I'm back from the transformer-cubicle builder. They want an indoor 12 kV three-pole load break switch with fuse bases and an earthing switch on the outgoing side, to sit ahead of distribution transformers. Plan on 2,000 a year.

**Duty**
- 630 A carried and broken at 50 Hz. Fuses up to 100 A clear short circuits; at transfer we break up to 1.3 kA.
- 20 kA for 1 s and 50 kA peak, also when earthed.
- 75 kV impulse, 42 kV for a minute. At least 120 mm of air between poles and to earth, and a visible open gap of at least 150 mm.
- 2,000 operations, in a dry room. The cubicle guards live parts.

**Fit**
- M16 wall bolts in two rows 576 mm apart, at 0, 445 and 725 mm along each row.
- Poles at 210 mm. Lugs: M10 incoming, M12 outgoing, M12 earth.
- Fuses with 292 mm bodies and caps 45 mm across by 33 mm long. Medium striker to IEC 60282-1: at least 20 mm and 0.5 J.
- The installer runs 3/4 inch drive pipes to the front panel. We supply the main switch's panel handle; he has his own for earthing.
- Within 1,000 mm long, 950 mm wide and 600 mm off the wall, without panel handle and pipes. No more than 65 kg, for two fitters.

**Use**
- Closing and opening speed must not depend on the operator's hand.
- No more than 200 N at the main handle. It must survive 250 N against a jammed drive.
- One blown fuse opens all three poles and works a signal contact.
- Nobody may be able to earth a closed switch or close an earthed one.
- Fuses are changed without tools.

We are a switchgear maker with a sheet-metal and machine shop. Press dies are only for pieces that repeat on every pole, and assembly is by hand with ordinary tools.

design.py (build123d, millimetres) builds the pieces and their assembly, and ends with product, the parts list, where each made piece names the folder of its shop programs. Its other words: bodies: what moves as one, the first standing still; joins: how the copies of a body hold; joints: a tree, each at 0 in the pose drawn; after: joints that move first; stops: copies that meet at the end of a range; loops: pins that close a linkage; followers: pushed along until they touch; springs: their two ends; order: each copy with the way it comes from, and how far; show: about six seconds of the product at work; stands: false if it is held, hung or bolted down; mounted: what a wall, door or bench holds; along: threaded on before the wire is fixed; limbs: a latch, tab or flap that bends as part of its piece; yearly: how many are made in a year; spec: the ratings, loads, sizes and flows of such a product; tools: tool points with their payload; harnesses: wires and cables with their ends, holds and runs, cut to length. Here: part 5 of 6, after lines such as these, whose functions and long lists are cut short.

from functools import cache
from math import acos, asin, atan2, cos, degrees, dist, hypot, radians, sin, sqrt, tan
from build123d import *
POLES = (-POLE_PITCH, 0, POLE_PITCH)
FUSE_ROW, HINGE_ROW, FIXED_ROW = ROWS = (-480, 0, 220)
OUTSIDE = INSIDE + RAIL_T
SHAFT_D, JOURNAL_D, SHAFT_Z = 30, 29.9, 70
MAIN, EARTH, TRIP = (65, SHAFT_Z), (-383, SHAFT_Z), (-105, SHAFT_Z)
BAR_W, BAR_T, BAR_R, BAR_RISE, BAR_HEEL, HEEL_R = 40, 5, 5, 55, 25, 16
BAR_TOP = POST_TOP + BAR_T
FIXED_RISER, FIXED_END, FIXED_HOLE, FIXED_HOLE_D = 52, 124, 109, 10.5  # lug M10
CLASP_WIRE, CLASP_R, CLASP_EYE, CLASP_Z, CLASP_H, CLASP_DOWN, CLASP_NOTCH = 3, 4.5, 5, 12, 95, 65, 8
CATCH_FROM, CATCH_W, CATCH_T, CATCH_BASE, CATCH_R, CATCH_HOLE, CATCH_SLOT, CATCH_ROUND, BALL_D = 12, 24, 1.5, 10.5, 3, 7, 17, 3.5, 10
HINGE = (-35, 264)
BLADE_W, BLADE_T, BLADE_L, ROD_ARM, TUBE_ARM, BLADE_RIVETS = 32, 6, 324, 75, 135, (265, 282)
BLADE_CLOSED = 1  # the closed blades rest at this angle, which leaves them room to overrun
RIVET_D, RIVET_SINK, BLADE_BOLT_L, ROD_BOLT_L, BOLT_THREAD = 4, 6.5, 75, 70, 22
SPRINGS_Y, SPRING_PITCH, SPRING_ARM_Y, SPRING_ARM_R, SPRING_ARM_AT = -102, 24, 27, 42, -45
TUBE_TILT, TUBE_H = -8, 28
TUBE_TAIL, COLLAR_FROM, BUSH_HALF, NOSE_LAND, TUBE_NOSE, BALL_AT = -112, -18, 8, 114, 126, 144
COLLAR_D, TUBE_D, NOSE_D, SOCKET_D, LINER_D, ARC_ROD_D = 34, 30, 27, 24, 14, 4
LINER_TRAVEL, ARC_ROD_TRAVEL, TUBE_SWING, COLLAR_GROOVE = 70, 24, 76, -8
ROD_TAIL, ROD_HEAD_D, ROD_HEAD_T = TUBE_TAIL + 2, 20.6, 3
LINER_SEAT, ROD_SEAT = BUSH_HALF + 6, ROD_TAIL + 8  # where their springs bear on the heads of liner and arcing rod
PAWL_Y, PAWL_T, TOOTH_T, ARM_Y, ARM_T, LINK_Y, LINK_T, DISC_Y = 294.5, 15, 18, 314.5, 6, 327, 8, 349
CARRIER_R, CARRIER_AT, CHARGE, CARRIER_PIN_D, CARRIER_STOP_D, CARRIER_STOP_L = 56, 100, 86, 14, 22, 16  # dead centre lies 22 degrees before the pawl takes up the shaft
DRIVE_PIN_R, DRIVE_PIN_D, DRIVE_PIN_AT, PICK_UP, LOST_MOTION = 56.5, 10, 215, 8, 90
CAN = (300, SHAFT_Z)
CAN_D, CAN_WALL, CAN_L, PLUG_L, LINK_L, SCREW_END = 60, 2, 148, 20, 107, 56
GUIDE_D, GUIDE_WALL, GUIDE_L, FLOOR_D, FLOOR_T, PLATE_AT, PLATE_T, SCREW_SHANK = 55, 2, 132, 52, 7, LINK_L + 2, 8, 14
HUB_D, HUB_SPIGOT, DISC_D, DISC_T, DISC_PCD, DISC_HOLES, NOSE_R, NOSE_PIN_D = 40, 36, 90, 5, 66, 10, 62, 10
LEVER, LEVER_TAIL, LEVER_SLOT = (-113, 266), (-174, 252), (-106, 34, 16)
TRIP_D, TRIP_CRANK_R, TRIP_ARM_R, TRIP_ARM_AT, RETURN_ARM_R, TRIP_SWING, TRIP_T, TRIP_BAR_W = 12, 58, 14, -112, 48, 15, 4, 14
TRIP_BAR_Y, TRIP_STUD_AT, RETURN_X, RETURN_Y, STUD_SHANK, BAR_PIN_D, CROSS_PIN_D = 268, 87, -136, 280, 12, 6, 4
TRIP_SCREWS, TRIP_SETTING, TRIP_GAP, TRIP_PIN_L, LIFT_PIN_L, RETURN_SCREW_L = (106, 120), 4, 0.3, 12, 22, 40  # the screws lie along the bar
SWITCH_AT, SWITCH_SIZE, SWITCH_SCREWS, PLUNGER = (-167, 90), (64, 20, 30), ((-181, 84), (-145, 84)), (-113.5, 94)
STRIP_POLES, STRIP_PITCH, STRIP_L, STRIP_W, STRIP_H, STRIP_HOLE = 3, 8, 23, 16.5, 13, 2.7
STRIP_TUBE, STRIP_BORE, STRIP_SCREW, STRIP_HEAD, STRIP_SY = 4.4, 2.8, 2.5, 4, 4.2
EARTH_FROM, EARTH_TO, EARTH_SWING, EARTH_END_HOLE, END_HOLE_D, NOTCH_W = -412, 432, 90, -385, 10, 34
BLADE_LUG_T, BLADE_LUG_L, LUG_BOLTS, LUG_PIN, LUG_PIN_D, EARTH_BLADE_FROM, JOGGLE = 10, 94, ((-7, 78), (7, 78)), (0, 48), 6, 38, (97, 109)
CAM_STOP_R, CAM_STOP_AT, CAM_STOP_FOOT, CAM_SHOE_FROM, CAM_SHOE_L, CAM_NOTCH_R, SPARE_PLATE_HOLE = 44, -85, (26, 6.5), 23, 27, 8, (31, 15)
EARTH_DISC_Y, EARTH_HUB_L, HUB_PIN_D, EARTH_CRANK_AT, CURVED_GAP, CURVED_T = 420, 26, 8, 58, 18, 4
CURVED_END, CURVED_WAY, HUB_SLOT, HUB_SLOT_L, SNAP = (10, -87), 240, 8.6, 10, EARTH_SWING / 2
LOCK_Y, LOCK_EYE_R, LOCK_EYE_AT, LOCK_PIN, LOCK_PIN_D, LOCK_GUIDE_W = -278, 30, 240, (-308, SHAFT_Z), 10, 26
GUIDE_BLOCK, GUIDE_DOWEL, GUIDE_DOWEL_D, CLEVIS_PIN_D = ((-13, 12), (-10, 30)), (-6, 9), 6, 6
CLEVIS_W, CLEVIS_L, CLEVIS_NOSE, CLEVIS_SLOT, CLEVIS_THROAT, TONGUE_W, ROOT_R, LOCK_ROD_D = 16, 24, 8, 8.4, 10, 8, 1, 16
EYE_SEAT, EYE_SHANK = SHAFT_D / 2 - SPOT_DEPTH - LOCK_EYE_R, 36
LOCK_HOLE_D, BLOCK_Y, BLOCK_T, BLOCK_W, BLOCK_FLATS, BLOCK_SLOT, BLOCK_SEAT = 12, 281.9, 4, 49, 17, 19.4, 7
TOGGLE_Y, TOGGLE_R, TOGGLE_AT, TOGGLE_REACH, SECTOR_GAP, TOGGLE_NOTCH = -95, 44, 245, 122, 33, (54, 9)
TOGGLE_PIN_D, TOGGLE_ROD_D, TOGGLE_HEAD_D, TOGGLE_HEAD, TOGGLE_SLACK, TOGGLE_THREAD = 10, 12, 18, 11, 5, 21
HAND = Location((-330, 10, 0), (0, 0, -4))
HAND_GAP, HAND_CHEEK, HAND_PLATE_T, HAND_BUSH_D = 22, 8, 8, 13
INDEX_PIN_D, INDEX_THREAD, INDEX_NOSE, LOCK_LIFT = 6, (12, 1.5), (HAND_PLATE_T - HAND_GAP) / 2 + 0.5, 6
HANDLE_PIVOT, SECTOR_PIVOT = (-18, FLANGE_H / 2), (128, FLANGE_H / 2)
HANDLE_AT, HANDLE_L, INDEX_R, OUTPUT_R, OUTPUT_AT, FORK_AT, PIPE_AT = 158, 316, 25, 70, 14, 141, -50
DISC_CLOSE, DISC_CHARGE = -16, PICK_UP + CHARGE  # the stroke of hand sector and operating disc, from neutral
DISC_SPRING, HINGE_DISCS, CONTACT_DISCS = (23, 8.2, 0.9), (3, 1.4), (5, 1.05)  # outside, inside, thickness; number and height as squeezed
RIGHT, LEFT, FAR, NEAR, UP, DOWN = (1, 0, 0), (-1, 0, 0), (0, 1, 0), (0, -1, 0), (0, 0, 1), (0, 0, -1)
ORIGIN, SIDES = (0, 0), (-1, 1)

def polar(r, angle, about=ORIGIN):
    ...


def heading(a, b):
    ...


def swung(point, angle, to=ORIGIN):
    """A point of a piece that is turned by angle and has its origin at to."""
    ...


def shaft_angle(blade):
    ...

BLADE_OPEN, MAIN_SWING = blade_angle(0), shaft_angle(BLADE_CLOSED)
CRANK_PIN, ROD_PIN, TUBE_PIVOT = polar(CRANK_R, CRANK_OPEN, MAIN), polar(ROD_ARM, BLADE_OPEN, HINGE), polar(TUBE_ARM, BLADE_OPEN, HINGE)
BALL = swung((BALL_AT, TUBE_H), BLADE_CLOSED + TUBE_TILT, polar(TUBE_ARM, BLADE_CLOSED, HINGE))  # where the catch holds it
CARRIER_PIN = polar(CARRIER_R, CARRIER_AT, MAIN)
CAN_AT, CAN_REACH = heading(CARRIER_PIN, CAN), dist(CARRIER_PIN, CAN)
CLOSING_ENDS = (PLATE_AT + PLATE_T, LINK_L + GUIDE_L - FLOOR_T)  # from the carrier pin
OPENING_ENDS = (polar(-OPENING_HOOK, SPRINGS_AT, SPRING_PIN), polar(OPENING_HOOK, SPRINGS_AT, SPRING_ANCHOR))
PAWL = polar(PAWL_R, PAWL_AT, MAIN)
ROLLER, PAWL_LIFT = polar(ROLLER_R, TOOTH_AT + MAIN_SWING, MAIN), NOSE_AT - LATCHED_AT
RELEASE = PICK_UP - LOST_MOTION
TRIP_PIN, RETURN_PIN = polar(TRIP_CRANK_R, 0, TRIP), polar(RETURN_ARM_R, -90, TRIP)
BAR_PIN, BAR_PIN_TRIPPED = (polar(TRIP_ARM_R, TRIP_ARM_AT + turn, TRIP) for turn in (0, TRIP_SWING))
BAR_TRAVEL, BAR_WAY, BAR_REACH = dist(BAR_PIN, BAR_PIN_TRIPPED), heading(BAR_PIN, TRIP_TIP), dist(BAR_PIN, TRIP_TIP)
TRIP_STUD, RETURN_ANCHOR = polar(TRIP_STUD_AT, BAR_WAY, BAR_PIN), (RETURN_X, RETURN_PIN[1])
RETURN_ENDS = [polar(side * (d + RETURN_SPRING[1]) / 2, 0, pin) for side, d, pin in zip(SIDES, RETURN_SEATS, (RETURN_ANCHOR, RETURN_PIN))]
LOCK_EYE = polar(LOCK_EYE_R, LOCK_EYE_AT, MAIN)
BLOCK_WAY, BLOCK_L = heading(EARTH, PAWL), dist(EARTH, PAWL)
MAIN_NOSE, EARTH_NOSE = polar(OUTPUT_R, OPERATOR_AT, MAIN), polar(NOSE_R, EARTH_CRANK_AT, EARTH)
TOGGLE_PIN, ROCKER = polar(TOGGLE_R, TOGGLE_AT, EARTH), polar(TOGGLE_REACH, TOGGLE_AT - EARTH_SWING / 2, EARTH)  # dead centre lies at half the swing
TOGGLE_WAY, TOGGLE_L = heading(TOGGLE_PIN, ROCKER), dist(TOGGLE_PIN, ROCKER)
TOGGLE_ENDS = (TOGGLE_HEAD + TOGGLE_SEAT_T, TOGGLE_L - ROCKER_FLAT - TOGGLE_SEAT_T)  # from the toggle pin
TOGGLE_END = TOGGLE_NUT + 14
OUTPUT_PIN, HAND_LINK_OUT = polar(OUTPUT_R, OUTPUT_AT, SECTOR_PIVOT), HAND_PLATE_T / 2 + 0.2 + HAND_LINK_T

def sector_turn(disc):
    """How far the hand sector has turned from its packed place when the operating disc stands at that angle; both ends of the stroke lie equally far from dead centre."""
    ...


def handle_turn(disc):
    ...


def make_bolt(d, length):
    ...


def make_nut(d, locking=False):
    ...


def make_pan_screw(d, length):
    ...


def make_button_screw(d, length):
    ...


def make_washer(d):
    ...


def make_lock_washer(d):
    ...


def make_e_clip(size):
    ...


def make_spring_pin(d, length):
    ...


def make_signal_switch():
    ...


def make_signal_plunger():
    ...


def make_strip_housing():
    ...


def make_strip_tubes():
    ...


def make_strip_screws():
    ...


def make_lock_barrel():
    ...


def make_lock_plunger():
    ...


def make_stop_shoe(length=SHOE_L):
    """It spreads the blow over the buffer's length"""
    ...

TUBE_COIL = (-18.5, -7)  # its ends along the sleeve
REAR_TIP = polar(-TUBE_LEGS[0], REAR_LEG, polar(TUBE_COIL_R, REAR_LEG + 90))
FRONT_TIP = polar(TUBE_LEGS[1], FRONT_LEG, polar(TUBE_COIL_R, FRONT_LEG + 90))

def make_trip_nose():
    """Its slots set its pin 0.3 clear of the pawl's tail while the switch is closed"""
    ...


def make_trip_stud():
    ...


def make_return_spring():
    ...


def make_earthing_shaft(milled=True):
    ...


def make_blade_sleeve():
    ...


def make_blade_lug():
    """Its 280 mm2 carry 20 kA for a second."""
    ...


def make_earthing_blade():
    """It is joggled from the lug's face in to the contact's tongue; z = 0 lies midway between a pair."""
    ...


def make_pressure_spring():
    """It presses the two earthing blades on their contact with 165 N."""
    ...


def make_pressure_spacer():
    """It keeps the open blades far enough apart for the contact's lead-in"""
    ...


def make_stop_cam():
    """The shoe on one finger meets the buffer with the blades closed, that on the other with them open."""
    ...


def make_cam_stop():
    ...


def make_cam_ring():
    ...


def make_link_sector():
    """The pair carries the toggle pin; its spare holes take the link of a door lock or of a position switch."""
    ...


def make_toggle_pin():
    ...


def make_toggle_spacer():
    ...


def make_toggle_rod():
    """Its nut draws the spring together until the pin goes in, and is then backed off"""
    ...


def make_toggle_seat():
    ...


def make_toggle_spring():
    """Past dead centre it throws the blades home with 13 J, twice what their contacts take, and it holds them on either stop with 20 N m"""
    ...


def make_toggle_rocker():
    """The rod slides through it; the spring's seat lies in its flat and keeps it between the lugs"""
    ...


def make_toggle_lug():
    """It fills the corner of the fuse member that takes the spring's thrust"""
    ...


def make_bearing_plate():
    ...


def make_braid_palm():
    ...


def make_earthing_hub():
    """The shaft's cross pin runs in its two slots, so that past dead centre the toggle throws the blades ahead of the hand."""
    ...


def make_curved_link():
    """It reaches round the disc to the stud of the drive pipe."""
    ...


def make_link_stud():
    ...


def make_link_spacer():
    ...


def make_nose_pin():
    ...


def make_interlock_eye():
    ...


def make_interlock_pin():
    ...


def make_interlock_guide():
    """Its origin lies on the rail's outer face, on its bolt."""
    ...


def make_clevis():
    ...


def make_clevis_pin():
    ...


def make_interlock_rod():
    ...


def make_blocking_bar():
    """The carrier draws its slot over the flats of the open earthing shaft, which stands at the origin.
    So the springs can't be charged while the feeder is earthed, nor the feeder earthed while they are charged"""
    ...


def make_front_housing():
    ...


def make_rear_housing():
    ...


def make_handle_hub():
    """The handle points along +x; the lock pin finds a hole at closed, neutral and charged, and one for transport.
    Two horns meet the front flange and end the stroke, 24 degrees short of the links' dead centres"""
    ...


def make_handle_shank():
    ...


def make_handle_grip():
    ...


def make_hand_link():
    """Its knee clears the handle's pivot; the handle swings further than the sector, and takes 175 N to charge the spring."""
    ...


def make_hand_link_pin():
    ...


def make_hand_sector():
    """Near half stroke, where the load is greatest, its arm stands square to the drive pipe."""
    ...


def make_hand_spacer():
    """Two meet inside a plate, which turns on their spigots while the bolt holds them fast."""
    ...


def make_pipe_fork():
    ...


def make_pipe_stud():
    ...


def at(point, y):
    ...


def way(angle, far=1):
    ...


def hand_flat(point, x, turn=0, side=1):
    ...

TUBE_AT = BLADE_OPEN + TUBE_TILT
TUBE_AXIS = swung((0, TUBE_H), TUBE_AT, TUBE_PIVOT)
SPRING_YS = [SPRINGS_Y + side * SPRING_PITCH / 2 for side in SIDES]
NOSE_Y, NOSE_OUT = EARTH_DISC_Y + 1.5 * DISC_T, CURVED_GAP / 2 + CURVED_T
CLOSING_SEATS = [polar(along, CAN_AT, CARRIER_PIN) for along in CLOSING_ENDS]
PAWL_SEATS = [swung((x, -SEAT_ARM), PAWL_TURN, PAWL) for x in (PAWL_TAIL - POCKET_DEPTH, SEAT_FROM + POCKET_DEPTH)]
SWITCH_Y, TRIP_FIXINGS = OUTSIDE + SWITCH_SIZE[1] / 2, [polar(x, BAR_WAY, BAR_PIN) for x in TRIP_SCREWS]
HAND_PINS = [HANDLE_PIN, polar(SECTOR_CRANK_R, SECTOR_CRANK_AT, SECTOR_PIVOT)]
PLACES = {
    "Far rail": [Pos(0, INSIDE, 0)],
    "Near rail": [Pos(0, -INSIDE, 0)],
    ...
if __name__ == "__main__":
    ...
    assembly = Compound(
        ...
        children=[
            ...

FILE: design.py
            *[place * make_trip_nose() for place in PLACES["Trip nose"]],  # Trip nose
            *[place * make_button_screw(5, 10) for place in PLACES["Trip screw"]],  # Trip screw
            *[place * make_washer(5) for place in PLACES["Trip washer"]],  # Trip washer
            *[place * make_e_clip(5) for place in PLACES["Bar clip"]],  # Bar clip
            *[place * make_trip_stud() for place in PLACES["Trip stud"]],  # Trip stud
            *[place * make_nut(6, True) for place in PLACES["Stud nut"]],  # Stud nut
            *[place * make_return_spring() for place in PLACES["Return spring"]],  # Return spring
            *[place * make_e_clip(5) for place in PLACES["Return clip"]],  # Return clip
            *[place * make_pan_screw(4, RETURN_SCREW_L) for place in PLACES["Return screw"]],  # Return screw
            *[place * make_nut(4) for place in PLACES["Return nut"]],  # Return nut
            *[place * make_nut(4, True) for place in PLACES["Return lock nut"]],  # Return lock nut
            *[place * make_signal_switch() for place in PLACES["Signal switch"]],  # Signal switch
            *[place * make_signal_plunger() for place in PLACES["Signal plunger"]],  # Signal plunger
            *[place * make_pan_screw(4, 35) for place in PLACES["Switch screw"]],  # Switch screw
            *[place * make_nut(4, True) for place in PLACES["Switch nut"]],  # Switch nut
            *[place * make_strip_housing() for place in PLACES["Strip housing"]],  # Strip housing
            *[place * make_strip_tubes() for place in PLACES["Strip tubes"]],  # Strip tubes
            *[place * make_strip_screws() for place in PLACES["Strip screws"]],  # Strip screws
            *[place * make_pan_screw(2.5, 10) for place in PLACES["Strip fixing screw"]],  # Strip fixing screw
            *[place * make_earthing_shaft() for place in PLACES["Earthing shaft"]],  # Earthing shaft
            *[place * make_blade_sleeve() for place in PLACES["Blade sleeve"]],  # Blade sleeve
            *[place * make_blade_lug() for place in PLACES["Blade lug"]],  # Blade lug
            *[place * make_earthing_blade() for place in PLACES["Earthing blade"]],  # Earthing blade
            *[place * make_spring_pin(LUG_PIN_D, 16) for place in PLACES["Lug pin"]],  # Lug pin
            *[place * make_bolt(6, 25) for place in PLACES["Lug bolt"]],  # Lug bolt
            *[place * make_lock_washer(6) for place in PLACES["Lug washer"]],  # Lug washer
            *[place * make_nut(6) for place in PLACES["Lug nut"]],  # Lug nut
            *[place * make_pan_screw(6, 40) for place in PLACES["Pressure bolt"]],  # Pressure bolt
            *[place * make_pressure_spring() for place in PLACES["Pressure spring"]],  # Pressure spring
            *[place * make_washer(6) for place in PLACES["Pressure washer"]],  # Pressure washer
            *[place * make_pressure_spacer() for place in PLACES["Pressure spacer"]],  # Pressure spacer
            *[place * make_nut(6, True) for place in PLACES["Pressure nut"]],  # Pressure nut
            *[place * make_stop_cam() for place in PLACES["Stop cam"]],  # Stop cam
            *[place * make_stop_shoe(CAM_SHOE_L) for place in PLACES["Cam shoe"]],  # Cam shoe
            *[place * make_cam_ring() for place in PLACES["Cam ring"]],  # Cam ring
            *[place * make_link_sector() for place in PLACES["Link sector"]],  # Link sector
            *[place * make_toggle_pin() for place in PLACES["Toggle pin"]],  # Toggle pin
            *[place * make_e_clip(8) for place in PLACES["Toggle clip"]],  # Toggle clip
            *[place * make_toggle_spacer() for place in PLACES["Toggle spacer"]],  # Toggle spacer
            *[place * make_toggle_rod() for place in PLACES["Toggle rod"]],  # Toggle rod
            *[place * make_toggle_seat() for place in PLACES["Toggle seat"]],  # Toggle seat
            *[place * make_toggle_spring() for place in PLACES["Toggle spring"]],  # Toggle spring
            *[place * make_nut(10, True) for place in PLACES["Toggle nut"]],  # Toggle nut
            *[place * make_toggle_rocker() for place in PLACES["Toggle rocker"]],  # Toggle rocker
            *[place * make_toggle_lug() for place in PLACES["Toggle lug"]],  # Toggle lug
            *[place * make_bearing_plate() for place in PLACES["Bearing plate"]],  # Bearing plate
            *[place * make_cam_stop() for place in PLACES["Cam stop"]],  # Cam stop
            *[place * make_bolt(8, 25) for place in PLACES["Bearing bolt"]],  # Bearing bolt
            *[place * make_bolt(8, 50) for place in PLACES["Guide bolt"]],  # Guide bolt
            *[place * make_washer(8) for place in PLACES["Bearing washer"]],  # Bearing washer
            *[place * make_nut(8, True) for place in PLACES["Bearing nut"]],  # Bearing nut
            *[place * make_braid_palm() for place in PLACES["Braid palm"]],  # Braid palm
            *[place * make_bolt(10, 20) for place in PLACES["Braid bolt"]],  # Braid bolt
            *[place * make_lock_washer(10) for place in PLACES["Braid washer"]],  # Braid washer
            *[place * make_nut(10) for place in PLACES["Braid nut"]],  # Braid nut
            *[place * make_earthing_hub() for place in PLACES["Earthing hub"]],  # Earthing hub
            *[place * make_spring_pin(HUB_PIN_D, HUB_D) for place in PLACES["Hub pin"]],  # Hub pin
            *[place * make_curved_link() for place in PLACES["Curved link"]],  # Curved link
            *[place * make_link_stud() for place in PLACES["Link stud"]],  # Link stud
            *[place * make_link_spacer() for place in PLACES["Link spacer"]],  # Link spacer
            *[place * make_nose_pin() for place in PLACES["Nose pin"]],  # Nose pin
            *[place * make_e_clip(8) for place in PLACES["Nose clip"]],  # Nose clip
            *[place * make_interlock_eye() for place in PLACES["Interlock eye"]],  # Interlock eye
            *[place * make_nut(8, True) for place in PLACES["Eye nut"]],  # Eye nut
            *[place * make_interlock_pin() for place in PLACES["Interlock pin"]],  # Interlock pin
            *[place * make_interlock_guide() for place in PLACES["Interlock guide"]],  # Interlock guide
            *[place * make_spring_pin(GUIDE_DOWEL_D, 16) for place in PLACES["Guide dowel"]],  # Guide dowel
            *[place * make_interlock_rod() for place in PLACES["Interlock rod"]],  # Interlock rod
            *[place * make_clevis() for place in PLACES["Clevis"]],  # Clevis
            *[place * make_nut(10) for place in PLACES["Clevis nut"]],  # Clevis nut
            *[place * make_clevis_pin() for place in PLACES["Clevis pin"]],  # Clevis pin
            *[place * make_e_clip(5) for place in PLACES["Clevis clip"]],  # Clevis clip
            *[place * make_blocking_bar() for place in PLACES["Blocking bar"]],  # Blocking bar
            *[place * make_front_housing() for place in PLACES["Front housing"]],  # Front housing
            *[place * make_rear_housing() for place in PLACES["Rear housing"]],  # Rear housing
            *[place * make_nut(8) for place in PLACES["Setting nut"]],  # Setting nut
            *[place * make_bolt(8, 65) for place in PLACES["Flange bolt"]],  # Flange bolt
            *[place * make_nut(8, True) for place in PLACES["Flange nut"]],  # Flange nut
            *[place * make_handle_hub() for place in PLACES["Handle hub"]],  # Handle hub
            *[place * make_handle_shank() for place in PLACES["Handle shank"]],  # Handle shank
            *[place * make_handle_grip() for place in PLACES["Handle grip"]],  # Handle grip
            *[place * make_hand_link() for place in PLACES["Hand link"]],  # Hand link
            *[place * make_hand_link_pin() for place in PLACES["Hand link pin"]],  # Hand link pin
            *[place * make_e_clip(6) for place in PLACES["Hand link clip"]],  # Hand link clip
            *[place * make_hand_sector() for place in PLACES["Hand sector"]],  # Hand sector
            *[place * make_hand_spacer() for place in PLACES["Hand spacer"]],  # Hand spacer
            *[place * make_bolt(10, 50) for place in PLACES["Pivot bolt"]],  # Pivot bolt
            *[place * make_bolt(10, 40) for place in PLACES["Pipe fork bolt"]],  # Pipe fork bolt
            *[place * make_nut(10, True) for place in PLACES["Pivot nut"]],  # Pivot nut
            *[place * make_pipe_fork() for place in PLACES["Pipe fork"]],  # Pipe fork
            *[place * make_pipe_stud() for place in PLACES["Pipe stud"]],  # Pipe stud
            *[place * make_lock_barrel() for place in PLACES["Lock barrel"]],  # Lock barrel
            *[place * make_lock_plunger() for place in PLACES["Lock plunger"]],  # Lock plunger
        ]
    )

GREY, YELLOW, SILVER, CREAM, BLACK = "#c4c7bd paint", "#a89a55 zinc plated steel", "silver", "#e2dcc2 plastic", "black plastic"


def every(*names):
    """All copies of these pieces; a name with a number stands for itself."""
    return [copy for name in names for copy in ([f"{name}-{k + 1}" for k in range(len(PLACES[name]))] if name in PLACES else [name])]


def of_pole(pole, *names):
    """That pole's copies of these pieces; (name, k, ...) picks among them."""
    found = []
    for name, *picks in ((n,) if isinstance(n, str) else n for n in names):
        share = len(PLACES[name]) // len(POLES)
        found += [f"{name}-{(pole - 1) * share + k}" for k in picks or range(1, share + 1)]
    return found


def made(material, finish, *names, **words):
    return {name: {"folder": name.lower().replace(" ", "_"), "material": material, "finish": finish, **words} for name in names}


def bought(kind, *names, finish=YELLOW, **words):
    return {name: {"bought": kind, "finish": finish, **words} for name in names}


def thread(male, d, pitch, start, to):
    ends = [end if isinstance(end, tuple) else (0, 0, end) for end in (start, to)]
    return {"male": male, "d": d, "pitch": pitch, "from": ends[0], "to": ends[1]}


def shank_bolt(length, name):
    """Its plain shank is the journal: it reaches through both ears of the hinge fork, or both spacers of the pull rod."""
    kind = f"hexagon bolt with plain shank, DIN 931 M8 x {length}, 8.8, thread {BOLT_THREAD} long"
    return bought(kind, name, material="bolt steel 23MnB4", grams=round(5 + 0.39 * length), threads=[thread(True, 8, 1.25, BOLT_THREAD - length, -length)])


def joined(how, first, *others):
    """The copies of each other piece are shared out evenly among those of the first."""
    hosts = every(first)
    return [[copy, hosts[k * len(hosts) // len(every(other))], how] for other in others for k, copy in enumerate(every(other))]


def hinge(name, on, point, y, axis, span=None, **words):
    return {"name": name, "type": "hinge", "on": on, "moves": name, "at": at(point, y), "axis": axis, **({"range": span} if span else {}), **words}


def slide(name, on, point, y, angle, span, **words):
    return {**hinge(name, on, point, y, way(angle), span, **words), "type": "slide"}


def hand_point(point, x=0):
    return tuple(hand_flat(point, x).position)


def hand_way(x=0, angle=None, far=1):
    return tuple(Vector(hand_point(ORIGIN if angle is None else polar(far, angle), x)) - HAND.position)


def hand_hinge(name, on, point, span=None, **words):
    return {**hinge(name, on, ORIGIN, 0, hand_way(1), span, **words), "at": hand_point(point)}


def spring(copy, first, start, second, end, y, y_end=None):
    return {"copy": copy, "from": [first, at(start, y)], "to": [second, at(end, y if y_end is None else y_end)]}


def put(side, travel, *steps):
    """One step for each name or list of names."""
    return [{"put": every(*([step] if isinstance(step, str) else step)), "from": side, "travel": travel} for step in steps]


def led(step, *path, **words):
    """A step of several straight moves, from its place outward."""
    return {"put": every(*([step] if isinstance(step, str) else step)), "path": path, **words}


def group(name, first, *steps):
    return [{"group": name, "steps": [{"put": every(*([first] if isinstance(first, str) else first))}, *steps]}]


def buffer_set(n):
    return f"Buffer-{n}", f"Buffer washer-{n}", f"Stop washer-{n}", f"Buffer bolt-{n - 1}"


def post_steps(n):
    """The inserts don't go into a finished post: they are set in the mould, and the resin is cast round them"""
    inserts = [f"Foot insert-{n}"], [f"Head insert-{n}", f"Side insert-{2 * n - 1}", f"Side insert-{2 * n}"]
    return [*group(f"post {n}", f"Post-{n}", *put(DOWN, 40, inserts[0]), *put(UP, 40, inserts[1])), *put(UP, 60, f"@post {n}")]


def pole_steps(n):
    def one(side, travel, *names):
        return put(side, travel, *(of_pole(n, name) for name in names))

    back, front, over, under = (way(TUBE_AT + turn) for turn in (180, 0, 90, -90))
    return [
        *group(f"socket {n}", f"Arc socket-{n}", *one(back, 20, "Socket fingers")),
        *group(f"liner {n}", f"Arc liner-{n}", *put(front, 40, f"@socket {n}"), *one(FAR, 20, "Socket pin")),
        *group(f"arcing rod {n}", f"Arcing rod-{n}", *one(front, 20, "Arcing tip")),
        *group(
            f"spring tube {n}",
            f"Contact bush-{n}",
            *one(back, 20, "Rod wiper"),
            *put(front, 130, f"@arcing rod {n}"),
            *one(back, 120, "Spring tube", "Rod spring"),
            *one(back, 40, "Rod head", "Rod pad", "Tube cap"),
        ),
        *group(
            f"arc tube {n}",
            f"Arc tube-{n}",
            *one(back, 150, "Liner spring"),
            *put(back, 180, f"@liner {n}", f"@spring tube {n}"),
            *one(under, 25, "Tube eye"),
            *one(over, 35, "Tube hood", "Hood screw"),
            *one(FAR, 45, "Tube sleeve", "Tube spring"),
            *one(NEAR, 30, "Eye spring"),
        ),
        *group(
            f"blades {n}",
            of_pole(n, ("Blade", 2)),
            *one(FAR, 90, ("Arcing stud", 3, 4), "Rod bolt"),
            *one(NEAR, 70, ("Rod spacer", 2), "Pull rod", ("Rod spacer", 1)),
            led(f"@arc tube {n}", way(TUBE_AT, 25), (0, -70, 0)),
            *one(FAR, 90, ("Blade bolt", 2)),
            *one(NEAR, 30, ("Blade", 1), ("Arcing stud", 1, 2), *(("Contact disc spring", k + 1) for k in range(CONTACT_DISCS[0])), ("Blade washer", 2), ("Blade nut", 2, 3)),
        ),
        *one(UP, 40, "Hinge sleeve"),
        *put(way(70), 80, f"@blades {n}"),
        *one(FAR, 90, ("Blade bolt", 1)),
        *one(NEAR, 90, "Crank pin"),
        *one(NEAR, 30, *(("Blade disc spring", k + 1) for k in range(HINGE_DISCS[0])), ("Blade washer", 1), ("Blade nut", 1)),
        *one(UP, 20, "Crank clip"),
    ]


PHASES = list(enumerate(POLES, 1))
JAWS = [(f"{name} jaw {n}", n, y, side) for n, y in PHASES for name, side in zip(("near", "far"), SIDES)]  # of the arc catches
CRANKS = [of_pole(n, part) for n, _ in PHASES[::-1] for part in (("Crank arm", 2), "Crank sleeve", ("Crank arm", 1))]  # as they are threaded on the shaft
SWITCH = "limit switch, plunger, one changeover contact 250 V 5 A"
STRIP = "terminal strip, 3 poles, 2.5 mm2, 450 V, 24 A"
STRIP_CLAMPS = [(k * STRIP_PITCH, side * STRIP_SY) for k in (-1, 0, 1) for side in SIDES]
LEADS_Y = OUTSIDE + 1.2 + STRIP_TUBE / 2
LOCK = "spring-loaded index plunger M12x1.5, hardened pin 6, travel 6, for a pull ring"
LINED = {"finish": "tin-plated steel", "material": "mild steel strip with sintered bronze and PTFE lining"}
LOCK_ROD_L = dist(LOCK_PIN, LOCK_EYE)
LOCK_EYE_CLOSED = polar(LOCK_EYE_R, LOCK_EYE_AT - MAIN_SWING, MAIN)
LOCK_TRAVEL = LOCK_PIN[0] - LOCK_EYE_CLOSED[0] + sqrt(LOCK_ROD_L**2 - (LOCK_EYE_CLOSED[1] - SHAFT_Z) ** 2)
STROKE = CAN[0] - MAIN[0] + CARRIER_R - CAN_REACH
LINK_OUT = 65  # the earthing link swung out to its drive pipe
LIFT_OUT, LIFT = 76, 450  # which way and how far the hand mechanism is lifted out of the frame


def pulled(disc, carrier):
    return {"hand lever": handle_turn(disc), "pipe fork": PIPE_AT - FORK_AT - sector_turn(disc), "carrier": carrier, "operating disc": disc - carrier}


def earthing(disc, shaft):
    return {"earthing shaft": shaft, "earthing disc": disc - shaft, "earthing link": LINK_OUT + disc}


def arcing(blade):
    pivot = polar(TUBE_ARM, blade, HINGE)
    drawn = sqrt(dist(pivot, BALL) ** 2 - TUBE_H**2) - BALL_AT
    tilt = blade + TUBE_TILT - heading(pivot, BALL) + degrees(asin(TUBE_H / dist(pivot, BALL)))
    return {"main shaft": shaft_angle(blade), **{f"{name} {n}": value for n, _ in PHASES for name, value in (("arc tube", tilt), ("liner", drawn), ("arcing rod", drawn * (drawn < ARC_ROD_TRAVEL)))}}


product = {
    "name": "Indoor 12 kV load break switch with fuse bases and earthing switch",
    "yearly": 2000,
    "pieces": {
        **made("mild steel S235", GREY, "Far rail", "Near rail", "Fuse member", "Hinge member", "Contact member", "Bearing boss", "Bearing plate", "Toggle lug"),
        **made("mild steel S235", GREY, "Crank arm", "Crank sleeve", "Spring arm", "Shaft collar"),
        **made("structural steel S355", GREY, "Main shaft", "Stop arm", "Stop shoe", "Closed stop", "Cam stop"),
        **made("structural steel S355", YELLOW, "Blocking bar", "Stop cam", "Cam shoe", "Lift pin"),
        **made("structural steel S355", YELLOW, "Earthing shaft", "Inner cheek", "Outer cheek", "Carrier pin", "Arched link", "Drive pin", "Operating arm", "Crank stud", "Can bracket", "Can plug"),
        **made("mild steel S235", YELLOW, "Spring bracket", "Carrier boss", "Carrier spacer", "Spring seat", "Operating hub", "Index disc", "Crank plate", "Operating crank", "Spring can"),
        **made("mild steel S235", YELLOW, "Trip rod", "Trip lever", "Trip pin", "Return pin", "Trip bar", "Trip nose"),
        **made("mild steel S235", YELLOW, "Blade sleeve", "Blade lug", "Cam ring", "Link sector", "Earthing hub", "Curved link", "Link stud", "Link spacer"),
        **made("mild steel S235", YELLOW, "Toggle spacer", "Toggle seat", "Interlock guide"),
        **made("mild steel S235", YELLOW, "Guide sleeve", threads=[thread(False, FLOOR_D, 1, GUIDE_L, GUIDE_L - FLOOR_T - 1)]),
        **made("mild steel S235", YELLOW, "Sleeve floor", threads=[thread(True, FLOOR_D, 1, 0, FLOOR_T)]),
        **made("mild steel S235", YELLOW, "Spring plate", threads=[thread(False, 10, 1.5, 0, PLATE_T)]),
        **made("structural steel S355", "zinc steel", "Hand link"),
        **made("mild steel S235", "zinc steel", "Hand sector", "Hand spacer", "Pipe fork", "Pipe stud"),
        **made("structural steel S355", "#5d5a52 paint", "Handle hub", "Handle shank"),
        **made("steel C45", YELLOW, "Open stop", "Carrier stop", "Spring axle", "Crank pin", "Nose pin", "Interlock pin", "Clevis pin", "Hand link pin", "Toggle pin", "Toggle rocker"),
        **made("steel C45", YELLOW, "Toggle rod", threads=[thread(True, 10, 1.5, TOGGLE_END, TOGGLE_END - TOGGLE_THREAD + 2.5)]),
        **made("steel C45", YELLOW, "Tension screw", threads=[thread(True, 10, 1.5, SCREW_END, 0), thread(True, 10, 1.5, PLATE_AT - CAN_REACH, CLOSING_ENDS[0] - CAN_REACH - 2.5)]),
        **made("steel C45", YELLOW, "Interlock eye", threads=[thread(True, 8, 1.25, EYE_SEAT - EYE_SHANK, EYE_SEAT - 18)]),
        **made("free-cutting steel 11SMnPb30", "zinc steel", "Link pin", "Trip stud"),
        **made("free-cutting steel 11SMnPb30", YELLOW, "Clevis", threads=[thread(False, 10, 1.5, CLEVIS_L, 10)]),
        **made("free-cutting steel 11SMnPb30", YELLOW, "Interlock rod", threads=[thread(True, 10, 1.5, 12, CLEVIS_L + 11), thread(True, 10, 1.5, LOCK_ROD_L - 12, LOCK_ROD_L - CLEVIS_L - 11)]),
        **made("case-hardening steel 16MnCr5", "blackened steel", "Pawl", "Pawl roller", "Pawl pin"),
        **made("steel C45", "blackened steel", "Catch wheel"),
        **made("steel DC01", YELLOW, "Lever bracket", "Fuse stop"),
        **made("steel DC01", "nickel", "Tube hood"),
        **made("ductile iron", GREY, "Front housing", "Rear housing"),
        **made("cast epoxy", "#a31c1e plastic", "Post"),
        **made("brass C360", "brass", "Foot insert", "Head insert", "Side insert", "Hinge sleeve", "Rod spacer", "Contact bush", "Pressure spacer"),
        **made("brass C360", SILVER, "Tube eye", "Tube sleeve"),
        **made("aluminium 6061-T6", "aluminium", "Rod head", threads=[thread(False, ARC_ROD_D, 0.7, ROD_TAIL, ROD_SEAT)]),
        **made("copper CuCr1Zr", SILVER, "Arcing rod", threads=[thread(True, ARC_ROD_D, 0.7, ROD_TAIL, ROD_SEAT + 1.5)]),
        **made("copper CuCr1Zr", "copper", "Arc socket"),
        **made("tungsten-copper contact", SILVER, "Arcing tip"),
        **made("acetal (POM)", "white plastic", "Arc liner"),
        **made("copper ETP", SILVER, "Fixed contact", "Hinge contact", "Terminal foot", "Outgoing terminal", "Earth contact", "Hinge fork", "Blade", "Earthing blade"),
        **made("copper ETP", "tin", "Braid palm"),
        **made("phosphor bronze", SILVER, "Fuse clip", "Arc catch"),
        **made("beryllium copper", SILVER, "Socket fingers", "Rod wiper", flexible=True),
        **made("stainless steel 304", "stainless steel", "Clasp", flexible=True),
        **made("spring steel", YELLOW, "Opening spring", "Return spring", "Pressure spring", "Toggle spring", "Eye spring"),
        **made("spring steel", "blackened steel", "Closing spring", "Inner spring", "Pawl spring", "Rod spring", "Liner spring"),
        **made("spring steel", "blackened steel", "Tube spring", flexible=True),
        **made("PA6-GF30 V0", BLACK, "Blade guide"),
        **made("BMC", BLACK, "Arc tube", "Spring tube", "Tube cap"),
        **made("PA6-GF30 V0", CREAM, "Striker lever"),
        **made("PA6 V0", CREAM, "Lever pin", "Trip link", "Trip crank"),
        **made("PC V0", "clear", "Pull rod"),
        **made("rubber EPDM", "black rubber", "Edge guard", "Hinge guard", "Handle grip"),
        **made("rubber PU", "#9a7a2a plastic", "Buffer"),
        **bought("DIN6799 4", "Link clip"),
        **bought("DIN6799 5", "Lever clip", "Bar clip", "Return clip", "Clevis clip"),
        **bought("DIN6799 6", "Crank clip", "Hand link clip"),
        **bought("DIN6799 8", "Axle clip", "Pawl clip", "Nose clip", "Toggle clip"),
        **bought("DIN6799 10", "Carrier clip", "Trip rod clip"),
        **bought("ISO4017 M6x16", "Side bolt"),
        **bought("ISO4017 M6x20", "Bracket bolt"),
        **bought("ISO4017 M6x25", "Lap bolt", "Lug bolt"),
        **bought("ISO4017 M8x20", "Anchor bolt", "Fork bolt", "Clip bolt", "Disc bolt"),
        **bought("ISO4017 M8x25", "Bearing bolt"),
        **bought("ISO4017 M8x50", "Guide bolt"),
        **bought("ISO4017 M8x65", "Flange bolt"),
        **shank_bolt(BLADE_BOLT_L, "Blade bolt"),
        **shank_bolt(ROD_BOLT_L, "Rod bolt"),
        **bought("ISO4017 M10x20", "Foot bolt", "Braid bolt", "Buffer bolt"),
        **bought("ISO4017 M10x35", "Carrier stop bolt"),
        **bought("ISO4017 M10x40", "Pipe fork bolt"),
        **bought("ISO4017 M10x45", "Stop bolt"),
        **bought("ISO4017 M10x50", "Pivot bolt"),
        **bought("ISO4017 M12x25", "Earth bolt", "Post bolt"),
        **bought("ISO4032 M4", "Return nut"),
        **bought("ISO4032 M6", "Lap nut", "Lug nut"),
        **bought("ISO4032 M8", "Fork nut", "Clip nut", "Setting nut"),
        **bought("ISO4032 M10", "Tension nut", "Clevis nut", "Stop nut", "Braid nut"),
        **bought("ISO4032 M12", "Earth nut"),
        **bought("ISO4762 M6x16", "Catch screw"),

        **bought("ISO4762 M10x20", "Contact screw"),
        **bought("ISO7045 M2.5x10", "Strip fixing screw"),
        **bought("ISO7045 M4x35", "Switch screw"),
        **bought("ISO7045 M4x40", "Return screw"),
        **bought("ISO7380 M5x10", "Trip screw"),
        **bought("ISO7045 M5x20", "Guide screw"),
        **bought("ISO7045 M6x40", "Pressure bolt"),
        **bought("ISO7089 M5", "Guide washer", "Trip washer"),
        **bought("ISO7089 M6", "Pressure washer"),
        **bought("ISO7089 M8", "Anchor washer", "Blade washer", "Bearing washer"),
        **bought("ISO7089 M10", "Trunnion washer", "Carrier stop washer"),
        **bought("ISO7089 M12", "Earth washer"),
        **bought("ISO10511 M4", "Switch nut", "Return lock nut"),
        **bought("ISO7040 M5", "Guide nut"),
        **bought("ISO7040 M6", "Bracket nut", "Stud nut", "Pressure nut"),
        **bought("ISO7040 M8", "Anchor nut", "Blade nut", "Disc nut", "Bearing nut", "Eye nut", "Flange nut"),
        **bought("ISO7040 M10", "Pivot nut", "Toggle nut", "Carrier stop nut"),
        **bought("round-head rivet DIN 660 4 x 8, copper", "Arcing stud", finish="copper", material="copper", grams=1.3, set=True),
        **bought("TAPPING 2.2x6.5", "Hood screw"),
        **bought("large washer M10, ISO 7093, 10.5 x 30 x 2.5", "Buffer washer", material="zinc steel", grams=12.2),
        **bought("flat rubber washer 6 x 20 x 2, NBR 70", "Rod pad", finish="black rubber", material="rubber NBR", grams=0.7),
        **bought("spring lock washer M6, DIN 127 B, 6.1 x 11.8 x 1.6", "Lap washer", "Side washer", "Lug washer", material="zinc steel", grams=0.9),
        **bought("spring lock washer M8, DIN 127 B, 8.1 x 14.8 x 2", "Fork washer", "Clip lock washer", material="zinc steel", grams=1.8),
        **bought("spring lock washer M10, DIN 127 B, 10.2 x 18.1 x 2.2", "Contact washer", "Stop washer", "Braid washer", material="zinc steel", grams=2.6),
        **bought("spring lock washer M12, DIN 127 B, 12.2 x 21.1 x 2.5", "Post washer", material="zinc steel", grams=4.1),
        **bought("flanged composite bush 30 x 34 x 16, flange 42", "Main bush", **LINED, grams=31.3),
        **bought("wrapped composite bush 30 x 34 x 10", "Carrier bush", **LINED, grams=15.1),
        **bought("wrapped composite bush 10 x 12 x 15", "Pawl bush", **LINED, grams=3.8),
        **bought("wrapped composite bush 8 x 10 x 12", "Roller bush", **LINED, grams=2.5),
        **bought("shim ring 10 x 16 x 1.5, steel, DIN 988", "Pawl shim", finish="blackened steel", material="steel", grams=1.4),
        **bought("hardened dowel pin 8 m6 x 18, steel, ISO 8734", "Roller pin", finish="ground steel", material="hardened steel, 60 HRC", grams=7.1),
        **bought("disc spring DIN 2093, 23 x 8.2 x 0.9, 1.6 high, 920 N", "Blade disc spring", "Contact disc spring", finish="blackened steel", material="spring steel 51CrV4", grams=2.6),
        **bought("shaft circlip DIN 471 30 x 1.5, groove 28.6 x 1.6", "Circlip", finish="blackened steel", material="spring steel", grams=3.2, flexible=True),
        **bought("slotted spring pin ISO 8752 3 x 14, heavy duty, 6.32 kN", "Socket pin", finish="blackened steel", material="spring steel", grams=0.5),
        **bought("slotted spring pin ISO 8752 8 x 40, heavy duty, 42.76 kN", "Hub pin", "Wheel pin", finish="blackened steel", material="spring steel", grams=8.9),
        **bought("slotted spring pin ISO 8752 4 x 20, heavy duty, 11.24 kN", "Trip crank pin", finish="blackened steel", material="spring steel", grams=1.2),
        **bought("slotted spring pin ISO 8752 6 x 16, heavy duty, 26.04 kN", "Guide dowel", "Lug pin", finish="blackened steel", material="spring steel", grams=2.1),
        **bought("shoulder screw 10 x 45, M8, ISO 7379, 12.9", "Inner trunnion", material="alloy steel 12.9", grams=42, threads=[thread(True, 8, 1.25, -2.8, -13)]),
        **bought("shoulder screw 10 x 20, M8, ISO 7379, 12.9", "Outer trunnion", material="alloy steel 12.9", grams=26.5, threads=[thread(True, 8, 1.25, -2.8, -13)]),
        **bought(SWITCH, "Signal switch", finish=BLACK, material="bakelite", grams=45),
        **bought(SWITCH, "Signal plunger", finish=BLACK, material="PA6", grams=2),
        **bought(STRIP, "Strip housing", finish="white plastic", material="pa6", grams=2.6),
        **bought(STRIP, "Strip tubes", finish="brass", material="brass", grams=2.9, threads=[thread(False, 2.5, 0.45, (*p, 4.8), (*p, 5.4)) for p in STRIP_CLAMPS]),
        **bought(STRIP, "Strip screws", finish="zinc steel", material="zinc steel", grams=1.1, threads=[thread(True, 2.5, 0.45, (*p, 4.8), (*p, 9.75)) for p in STRIP_CLAMPS]),
        **bought(LOCK, "Lock barrel", material="steel", grams=28, threads=[thread(True, *INDEX_THREAD, INDEX_NOSE, HAND_CHEEK)]),
        **bought(LOCK, "Lock plunger", material="steel", grams=20),
    },
    "bodies": {
        "frame": ["Far rail-1"],
        "main shaft": every("Main shaft", "Crank arm", "Crank sleeve", "Spring arm", "Stop arm", "Stop shoe", "Shaft collar", "Spring axle-1", "Axle clip-1", "Crank pin", "Crank clip", "Catch wheel", "Roller pin", "Wheel pin", "Circlip-1", "Interlock eye", "Eye nut"),
        **{f"blades {n}": of_pole(n, "Blade", "Arcing stud", "Blade bolt", "Blade disc spring", "Contact disc spring", "Blade washer", "Blade nut", "Rod bolt", "Hinge sleeve", "Rod spacer", "Tube sleeve", "Eye spring", "Tube spring") for n, _ in PHASES},
        **{f"pull rod {n}": of_pole(n, "Pull rod") for n, _ in PHASES},
        **{f"arc tube {n}": of_pole(n, "Arc tube", "Spring tube", "Tube cap", "Rod pad", "Contact bush", "Rod wiper", "Tube eye", "Tube hood", "Hood screw", "Rod spring", "Liner spring") for n, _ in PHASES},
        **{f"liner {n}": of_pole(n, "Arc liner", "Arc socket", "Socket pin", "Socket fingers") for n, _ in PHASES},
        **{f"arcing rod {n}": of_pole(n, "Arcing rod", "Arcing tip", "Rod head") for n, _ in PHASES},
        "operating disc": every("Operating hub", "Operating arm", "Drive pin", "Index disc-1", "Operating crank", "Disc bolt-1", "Disc bolt-2", "Disc nut-1", "Disc nut-2", "Crank stud"),
        "carrier": every("Inner cheek", "Outer cheek", "Carrier boss", "Carrier bush", "Carrier pin", "Carrier clip", "Carrier spacer", "Spring seat", "Pawl pin", "Pawl clip", "Pawl shim", "Pawl spring"),
        "blocking bar": every("Blocking bar"),
        "pawl": every("Pawl", "Pawl bush"),
        "pawl roller": every("Pawl roller", "Roller bush"),
        "spring can": every("Spring can", "Can plug", "Tension screw", "Spring plate", "Tension nut", "Inner trunnion", "Outer trunnion", "Trunnion washer", "Closing spring", "Inner spring"),
        "arched link": every("Arched link", "Guide sleeve", "Sleeve floor"),
        "trip rod": every("Trip rod", "Trip rod clip", "Trip lever", "Trip pin", "Return pin", "Return clip", "Trip crank", "Trip crank pin") + [copy for n, _ in PHASES for copy in of_pole(n, ("Link pin", 1), ("Link clip", 1))],
        **{f"striker lever {n}": of_pole(n, "Striker lever", ("Link pin", 2), ("Link clip", 2)) for n, _ in PHASES},
        **{f"trip link {n}": of_pole(n, "Trip link") for n, _ in PHASES},
        "trip bar": every("Trip bar", "Trip nose", "Lift pin", "Trip screw", "Trip washer"),
        "signal plunger": every("Signal plunger"),
        "earthing shaft": every(
            *("Earthing shaft", "Blade sleeve", "Blade lug", "Earthing blade", "Lug pin", "Lug bolt", "Lug washer", "Lug nut", "Pressure bolt", "Pressure spring", "Pressure washer", "Pressure spacer", "Pressure nut"),
            *("Stop cam", "Cam shoe", "Cam ring", "Circlip-2", "Circlip-3", "Link sector", "Toggle pin", "Toggle clip", "Toggle spacer", "Braid palm-2", "Braid bolt-2", "Braid washer-2", "Hub pin"),
        ),
        "earthing disc": every("Earthing hub", "Index disc-2", "Crank plate", "Disc bolt-3", "Disc bolt-4", "Disc nut-3", "Disc nut-4"),
        "earthing link": every("Curved link", "Link stud", "Link spacer", "Nose pin", "Nose clip"),
        "toggle rocker": every("Toggle rocker", "Toggle seat-2"),
        "toggle rod": every("Toggle rod", "Toggle seat-1", "Toggle spring", "Toggle nut"),
        "interlock rod": every("Interlock rod", "Clevis", "Clevis nut", "Clevis pin", "Clevis clip"),
        "interlock pin": every("Interlock pin"),
        **{f"clasp {k}": [copy] for k, copy in enumerate(every("Clasp"), 1)},
        "hand mechanism": every("Front housing", "Rear housing", "Setting nut", "Flange bolt", "Flange nut", "Pivot bolt", "Pivot nut-1", "Pivot nut-2", "Lock barrel") + every("Hand spacer")[:4],
        "hand lever": every("Handle hub", "Handle shank", "Handle grip"),
        "hand link": every("Hand link", "Hand link pin", "Hand link clip"),
        "hand sector": every("Hand sector"),
        "pipe fork": every("Pipe fork", "Pipe stud", "Pipe fork bolt", "Pivot nut-3", "Hand spacer-5", "Hand spacer-6"),
        "lock pin": every("Lock plunger"),
    },
    "joins": [
        *joined("weld", "Far rail", "Fuse member", "Hinge member", "Contact member", "Bearing boss-2"),  # all welds are MAG fillets
        *joined("weld", "Near rail", "Fuse member", "Hinge member", "Contact member", "Bearing boss-1", "Closed stop"),
        *joined("weld", "Fuse member", "Toggle lug"),
        *joined("press", "Bearing boss", "Main bush"),
        *joined("weld", "Main shaft", "Crank arm", "Spring arm", "Stop arm", "Shaft collar"),  # the last two only on the side away from their bearings
        *joined("weld", "Crank sleeve", "Crank arm"),
        *joined("weld", "Stop arm", "Stop shoe"),
        *joined("press", "Wheel pin", "Main shaft", "Catch wheel"),
        *[[post, insert, how] for insert, post, how in joined("overmould", "Post", "Foot insert", "Head insert", "Side insert")],
        *joined("glue", "Fixed contact", "Edge guard"),
        *joined("glue", "Hinge contact", "Hinge guard"),
        *[[*of_pole(n, "Catch screw", ("Side insert", 6)), "glue"] for n, _ in PHASES],  # thread locker
        *joined("glue", "Spring tube", "Arc tube", "Tube cap"),
        *joined("glue", "Tube cap", "Rod pad"),
        *joined("press", "Arc socket", "Socket fingers", "Socket pin"),
        *joined("press", "Arc liner", "Socket pin"),
        *joined("press", "Contact bush", "Rod wiper", "Tube eye"),
        *joined("solder", "Arcing rod", "Arcing tip"),  # silver-brazed by induction at the tip alone, with the rod in a cooled clamp, and plated afterwards
        *joined("stake", "Blade", "Arcing stud"),
        *joined("glue", "Arcing rod", "Rod head"),  # thread locker
        *joined("weld", "Inner cheek", "Carrier boss", "Carrier spacer", "Spring seat"),
        *joined("weld", "Outer cheek", "Carrier pin", "Carrier spacer"),
        *joined("press", "Carrier boss", "Carrier bush-1"),
        *joined("press", "Outer cheek", "Carrier bush-2"),
        *joined("press", "Pawl", "Pawl bush"),
        *joined("press", "Catch wheel", "Roller pin"),
        *joined("press", "Pawl roller", "Roller bush"),
        *joined("weld", "Operating hub", "Operating arm", "Index disc-1"),
        *joined("weld", "Operating arm", "Drive pin"),
        *joined("weld", "Operating crank", "Crank stud"),
        *joined("weld", "Arched link", "Guide sleeve"),
        *joined("glue", "Guide sleeve", "Sleeve floor"),  # thread locker
        *joined("glue", "Tension screw", "Spring plate"),  # thread locker
        *joined("weld", "Spring can", "Can plug"),
        *joined("glue", "Can plug", "Inner trunnion", "Outer trunnion"),  # thread locker
        *joined("weld", "Trip lever", "Trip rod", "Trip pin", "Return pin"),
        *joined("weld", "Trip nose", "Lift pin"),
        *joined("glue", "Trip bar", "Trip screw"),  # thread locker
        *joined("press", "Trip rod", "Trip crank pin"),
        *joined("press", "Trip crank", "Trip crank pin"),
        *joined("weld", "Earthing shaft", "Blade sleeve", "Stop cam", "Link sector"),
        *joined("weld", "Stop cam", "Cam ring", "Cam shoe"),
        *joined("weld", "Blade sleeve", "Blade lug"),
        *joined("press", "Blade lug", "Lug pin"),
        *joined("weld", "Bearing plate", "Cam stop"),
        *joined("press", "Guide dowel", "Near rail", "Interlock guide"),
        *joined("weld", "Earthing hub", "Index disc-2"),
        *joined("press", "Hub pin", "Earthing shaft"),
        *joined("weld", "Link stud", "Curved link"),
        *joined("weld", "Handle hub", "Handle shank"),
        *joined("glue", "Handle shank", "Handle grip"),
        *joined("weld", "Pipe fork", "Pipe stud"),
    ],
    "joints": [
        hinge("earthing shaft", "frame", EARTH, 0, FAR, [0, EARTH_SWING], holds_by=["Cam shoe-1", "Buffer-3"]),  # the toggle spring presses it on either stop
        hinge("earthing disc", "earthing shaft", EARTH, EARTH_DISC_Y, FAR, [-SNAP, 0], holds_by="hand", after={"earthing link": LINK_OUT}),  # its lost motion
        hinge("earthing link", "earthing disc", EARTH_NOSE, NOSE_Y, NEAR, [0, 259], holds_by="hand"),  # it hangs free until the installer fits the drive pipe
        hinge("toggle rocker", "frame", ROCKER, TOGGLE_Y, NEAR),
        slide("toggle rod", "toggle rocker", ROCKER, TOGGLE_Y, TOGGLE_WAY, [0, TOGGLE_L + TOGGLE_R - TOGGLE_REACH]),
        hinge("main shaft", "frame", MAIN, 0, FAR, [0, MAIN_SWING], after={"earthing shaft": EARTH_SWING}),  # while the pawl is latched, it turns with the carrier
        *[hinge(f"blades {n}", "frame", HINGE, y, FAR, [0, BLADE_OPEN - BLADE_CLOSED]) for n, y in PHASES],
        *[hinge(f"pull rod {n}", "main shaft", CRANK_PIN, y, NEAR) for n, y in PHASES],
        # The catch swings an arc tube out until its ball pulls free, and the torsion spring lays it back on its feet
        *[hinge(f"arc tube {n}", f"blades {n}", TUBE_PIVOT, y, FAR, [0, TUBE_SWING], holds_by="load", after={"clasp 3": -CLASP_DOWN}) for n, y in PHASES],
        *[slide(f"liner {n}", f"arc tube {n}", TUBE_AXIS, y, TUBE_AT, [0, LINER_TRAVEL]) for n, y in PHASES],
        *[slide(f"arcing rod {n}", f"arc tube {n}", TUBE_AXIS, y, TUBE_AT, [0, ARC_ROD_TRAVEL], after={f"liner {n}": LINER_TRAVEL}) for n, y in PHASES],
        hinge("carrier", "frame", MAIN, PAWL_Y, NEAR, [0, CHARGE], after={"earthing shaft": EARTH_SWING}),  # the closing spring presses it on either stop
        hinge("blocking bar", "carrier", PAWL, BLOCK_Y, NEAR),
        hinge("operating disc", "carrier", MAIN, DISC_Y, NEAR, [RELEASE, PICK_UP], holds_by="hand"),  # its lost motion, in which drive pipe and lock pin hold it; beyond, it takes the carrier along
        hinge("pawl", "carrier", PAWL, PAWL_Y, NEAR, [-PAWL_LIFT, 4]),
        hinge("pawl roller", "main shaft", ROLLER, PAWL_Y, NEAR),
        hinge("spring can", "frame", CAN, LINK_Y, NEAR),
        slide("arched link", "spring can", CARRIER_PIN, LINK_Y, CAN_AT + 180, [0, STROKE]),
        hinge("trip rod", "frame", TRIP, 0, NEAR, [0, TRIP_SWING]),
        *[hinge(f"striker lever {n}", "frame", LEVER, y, FAR) for n, y in PHASES],
        *[hinge(f"trip link {n}", "trip rod", TRIP_PIN, y, FAR) for n, y in PHASES],
        hinge("trip bar", "trip rod", BAR_PIN, TRIP_BAR_Y, FAR),
        slide("signal plunger", "frame", PLUNGER, SWITCH_Y, 180, [0, 4]),
        hinge("interlock rod", "main shaft", LOCK_EYE, LOCK_Y, NEAR),
        slide("interlock pin", "frame", LOCK_PIN, LOCK_Y, 180, [0, LOCK_TRAVEL]),
        # A clasp is slack only once it is pushed out of the notches of its clip
        *[hinge(f"clasp {k}", "frame", (place.position.X, place.position.Z), place.position.Y, FAR, slack=True) for k, place in enumerate(PLACES["Clasp"], 1)],
        slide("hand mechanism", "frame", (HAND.position.X, 0), HAND.position.Y, LIFT_OUT, [0, LIFT], loose=True),
        hand_hinge("hand lever", "hand mechanism", HANDLE_PIVOT, [handle_turn(DISC_CLOSE), handle_turn(DISC_CHARGE)], after={"hand mechanism": LIFT, "lock pin": LOCK_LIFT, "pipe fork": OUTPUT_AT - FORK_AT}, holds_by=["Lock plunger-1", "Handle hub-1"]),
        hand_hinge("hand link", "hand lever", HAND_PINS[0]),
        hand_hinge("hand sector", "hand mechanism", SECTOR_PIVOT),
        hand_hinge("pipe fork", "hand sector", OUTPUT_PIN, [-270, 0], holds_by="hand", after={"hand mechanism": LIFT}),  # it swings free until the drive pipe is fitted
        {**hand_hinge("lock pin", "hand mechanism", polar(INDEX_R, 90, HANDLE_PIVOT), [0, LOCK_LIFT]), "type": "slide"},
    ],
    "loops": [
        *[{"between": [f"pull rod {n}", f"blades {n}"], "at": at(ROD_PIN, y), "axis": FAR} for n, y in PHASES],
        *[{"between": [f"trip link {n}", f"striker lever {n}"], "at": at(LEVER_TAIL, y), "axis": FAR} for n, y in PHASES],
        {"between": ["arched link", "carrier"], "at": at(CARRIER_PIN, LINK_Y), "axis": FAR},
        {"between": ["toggle rod", "earthing shaft"], "at": at(TOGGLE_PIN, TOGGLE_Y), "axis": FAR},
        {"between": ["trip bar", "frame"], "type": "slot", "along": way(BAR_WAY), "at": at(TRIP_STUD, TRIP_BAR_Y), "axis": FAR},
        {"between": ["blocking bar", "earthing shaft"], "type": "slot", "along": way(BLOCK_WAY), "at": at(EARTH, BLOCK_Y), "axis": FAR},
        {"between": ["interlock rod", "interlock pin"], "at": at(LOCK_PIN, LOCK_Y), "axis": FAR},
        {"between": ["hand link", "hand sector"], "at": hand_point(HAND_PINS[1]), "axis": hand_way(1)},
    ],
    "followers": [
        {"joint": "pawl", "between": ["Pawl-1", "Pawl roller-1", "Catch wheel-1", "Drive pin-1", "Lift pin-1"], "toward": -1},
        {"joint": "signal plunger", "between": ["Signal plunger-1", "Trip lever-1"], "toward": -1},
        *[{"joint": name, "between": [name, f"Arc socket-{n}"], "toward": -1} for name, n, *_ in JAWS],
    ],
    "stops": [
        {"joint": "main shaft", "at": 0, "between": ["Stop shoe-2", "Buffer-1"]},
        {"joint": "main shaft", "at": MAIN_SWING, "between": ["Stop shoe-1", "Buffer-2"]},
        {"joint": "carrier", "at": 0, "between": ["Inner cheek-1", "Carrier stop-1"]},
        {"joint": "carrier", "at": CHARGE, "between": ["Arched link-1", "Operating hub-1"]},
        *[{"joint": "operating disc", "at": end, "between": ["Drive pin-1", "Outer cheek-1"]} for end in (RELEASE, PICK_UP)],
        *[{"joint": "earthing shaft", "at": end, "between": [shoe, "Buffer-3"]} for end, shoe in ((0, "Cam shoe-1"), (EARTH_SWING, "Cam shoe-2"))],
        *[{"joint": "hand lever", "at": handle_turn(end), "between": ["Handle hub-1", "Front housing-1"]} for end in (DISC_CLOSE, DISC_CHARGE)],
        *[{"joint": "earthing disc", "at": end, "between": ["Earthing hub-1", "Hub pin-1"]} for end in (-SNAP, 0)],
        *[{"joint": "trip rod", "at": end, "between": ["Trip bar-1", "Trip stud-1"]} for end in (0, TRIP_SWING)],
        *[
            {"joint": f"{joint} {n}", "at": end, "between": of_pole(n, *pair)}
            for n, _ in PHASES
            for joint, end, *pair in (
                ("arc tube", 0, "Spring tube", ("Rod spacer", 1)),
                ("liner", 0, "Arc liner", "Contact bush"),
                ("liner", LINER_TRAVEL, "Arc liner", "Arc tube"),
                ("arcing rod", 0, "Rod head", "Rod pad"),
                ("arcing rod", ARC_ROD_TRAVEL, "Rod head", "Spring tube"),
            )
        ],
    ],
    "limbs": [  # the jaws of the arc catches, which bend along their whole height
        {
            "name": name,
            "of": f"Arc catch-{n}",
            "box": [(0, min(0, side * BAR_W), 2 * CATCH_R), (FIXED_RISER, max(0, side * BAR_W), BAR_RISE)],
            "at": (FIXED_ROW + CATCH_FROM + CATCH_W / 2, y + side * CATCH_BASE, BAR_TOP + 2 * CATCH_R),
            "axis": (-side, 0, 0),
            "range": [0, 4],
        }
        for name, n, y, side in JAWS
    ],
    "springs": [
        *[spring(f"Opening spring-{k}", "main shaft", OPENING_ENDS[0], "frame", OPENING_ENDS[1], y) for k, y in enumerate(SPRING_YS, 1)],
        *[spring(copy, "spring can", CLOSING_SEATS[0], "arched link", CLOSING_SEATS[1], LINK_Y) for copy in every("Closing spring", "Inner spring")],
        spring("Toggle spring-1", "toggle rod", polar(TOGGLE_ENDS[0], TOGGLE_WAY, TOGGLE_PIN), "toggle rocker", polar(TOGGLE_ENDS[1], TOGGLE_WAY, TOGGLE_PIN), TOGGLE_Y),
        spring("Pawl spring-1", "pawl", PAWL_SEATS[0], "carrier", PAWL_SEATS[1], PAWL_Y),
        spring("Return spring-1", "frame", RETURN_ENDS[0], "trip rod", RETURN_ENDS[1], RETURN_Y),
        *[spring(f"Rod spring-{n}", f"arcing rod {n}", polar(ROD_SEAT, TUBE_AT, TUBE_AXIS), f"arc tube {n}", polar(-BUSH_HALF, TUBE_AT, TUBE_AXIS), y) for n, y in PHASES],
        *[spring(f"Liner spring-{n}", f"liner {n}", polar(LINER_SEAT, TUBE_AT, TUBE_AXIS), f"arc tube {n}", polar(NOSE_LAND, TUBE_AT, TUBE_AXIS), y) for n, y in PHASES],
        *[spring(f"Tube spring-{n}", f"blades {n}", swung(REAR_TIP, BLADE_OPEN, TUBE_PIVOT), f"arc tube {n}", swung(FRONT_TIP, BLADE_OPEN, TUBE_PIVOT), y - TUBE_COIL[0], y - TUBE_COIL[1]) for n, y in PHASES],
    ],
    "order": [
        # The frame is welded round the main shaft
        {"put": ["Far rail-1"]},
        *put(NEAR, 30, "Bearing boss-2", ["Fuse member", "Hinge member", "Contact member"]),
        *put(DOWN, 40, "Toggle lug"),
        *group("main shaft", "Main shaft", *put(NEAR, 560, "Shaft collar", *CRANKS, "Stop arm", "Stop shoe"), *put(way(SPRING_ARM_AT), 30, "Spring arm")),
        *put(NEAR, 180, "@main shaft"),
        *group("near rail", "Near rail", *put(FAR, 20, "Bearing boss-1", "Closed stop")),
        *put(NEAR, 80, "@near rail", "Main bush-1", "Earth washer", "Earth bolt"),
        *put(FAR, 180, "Main bush-2"),
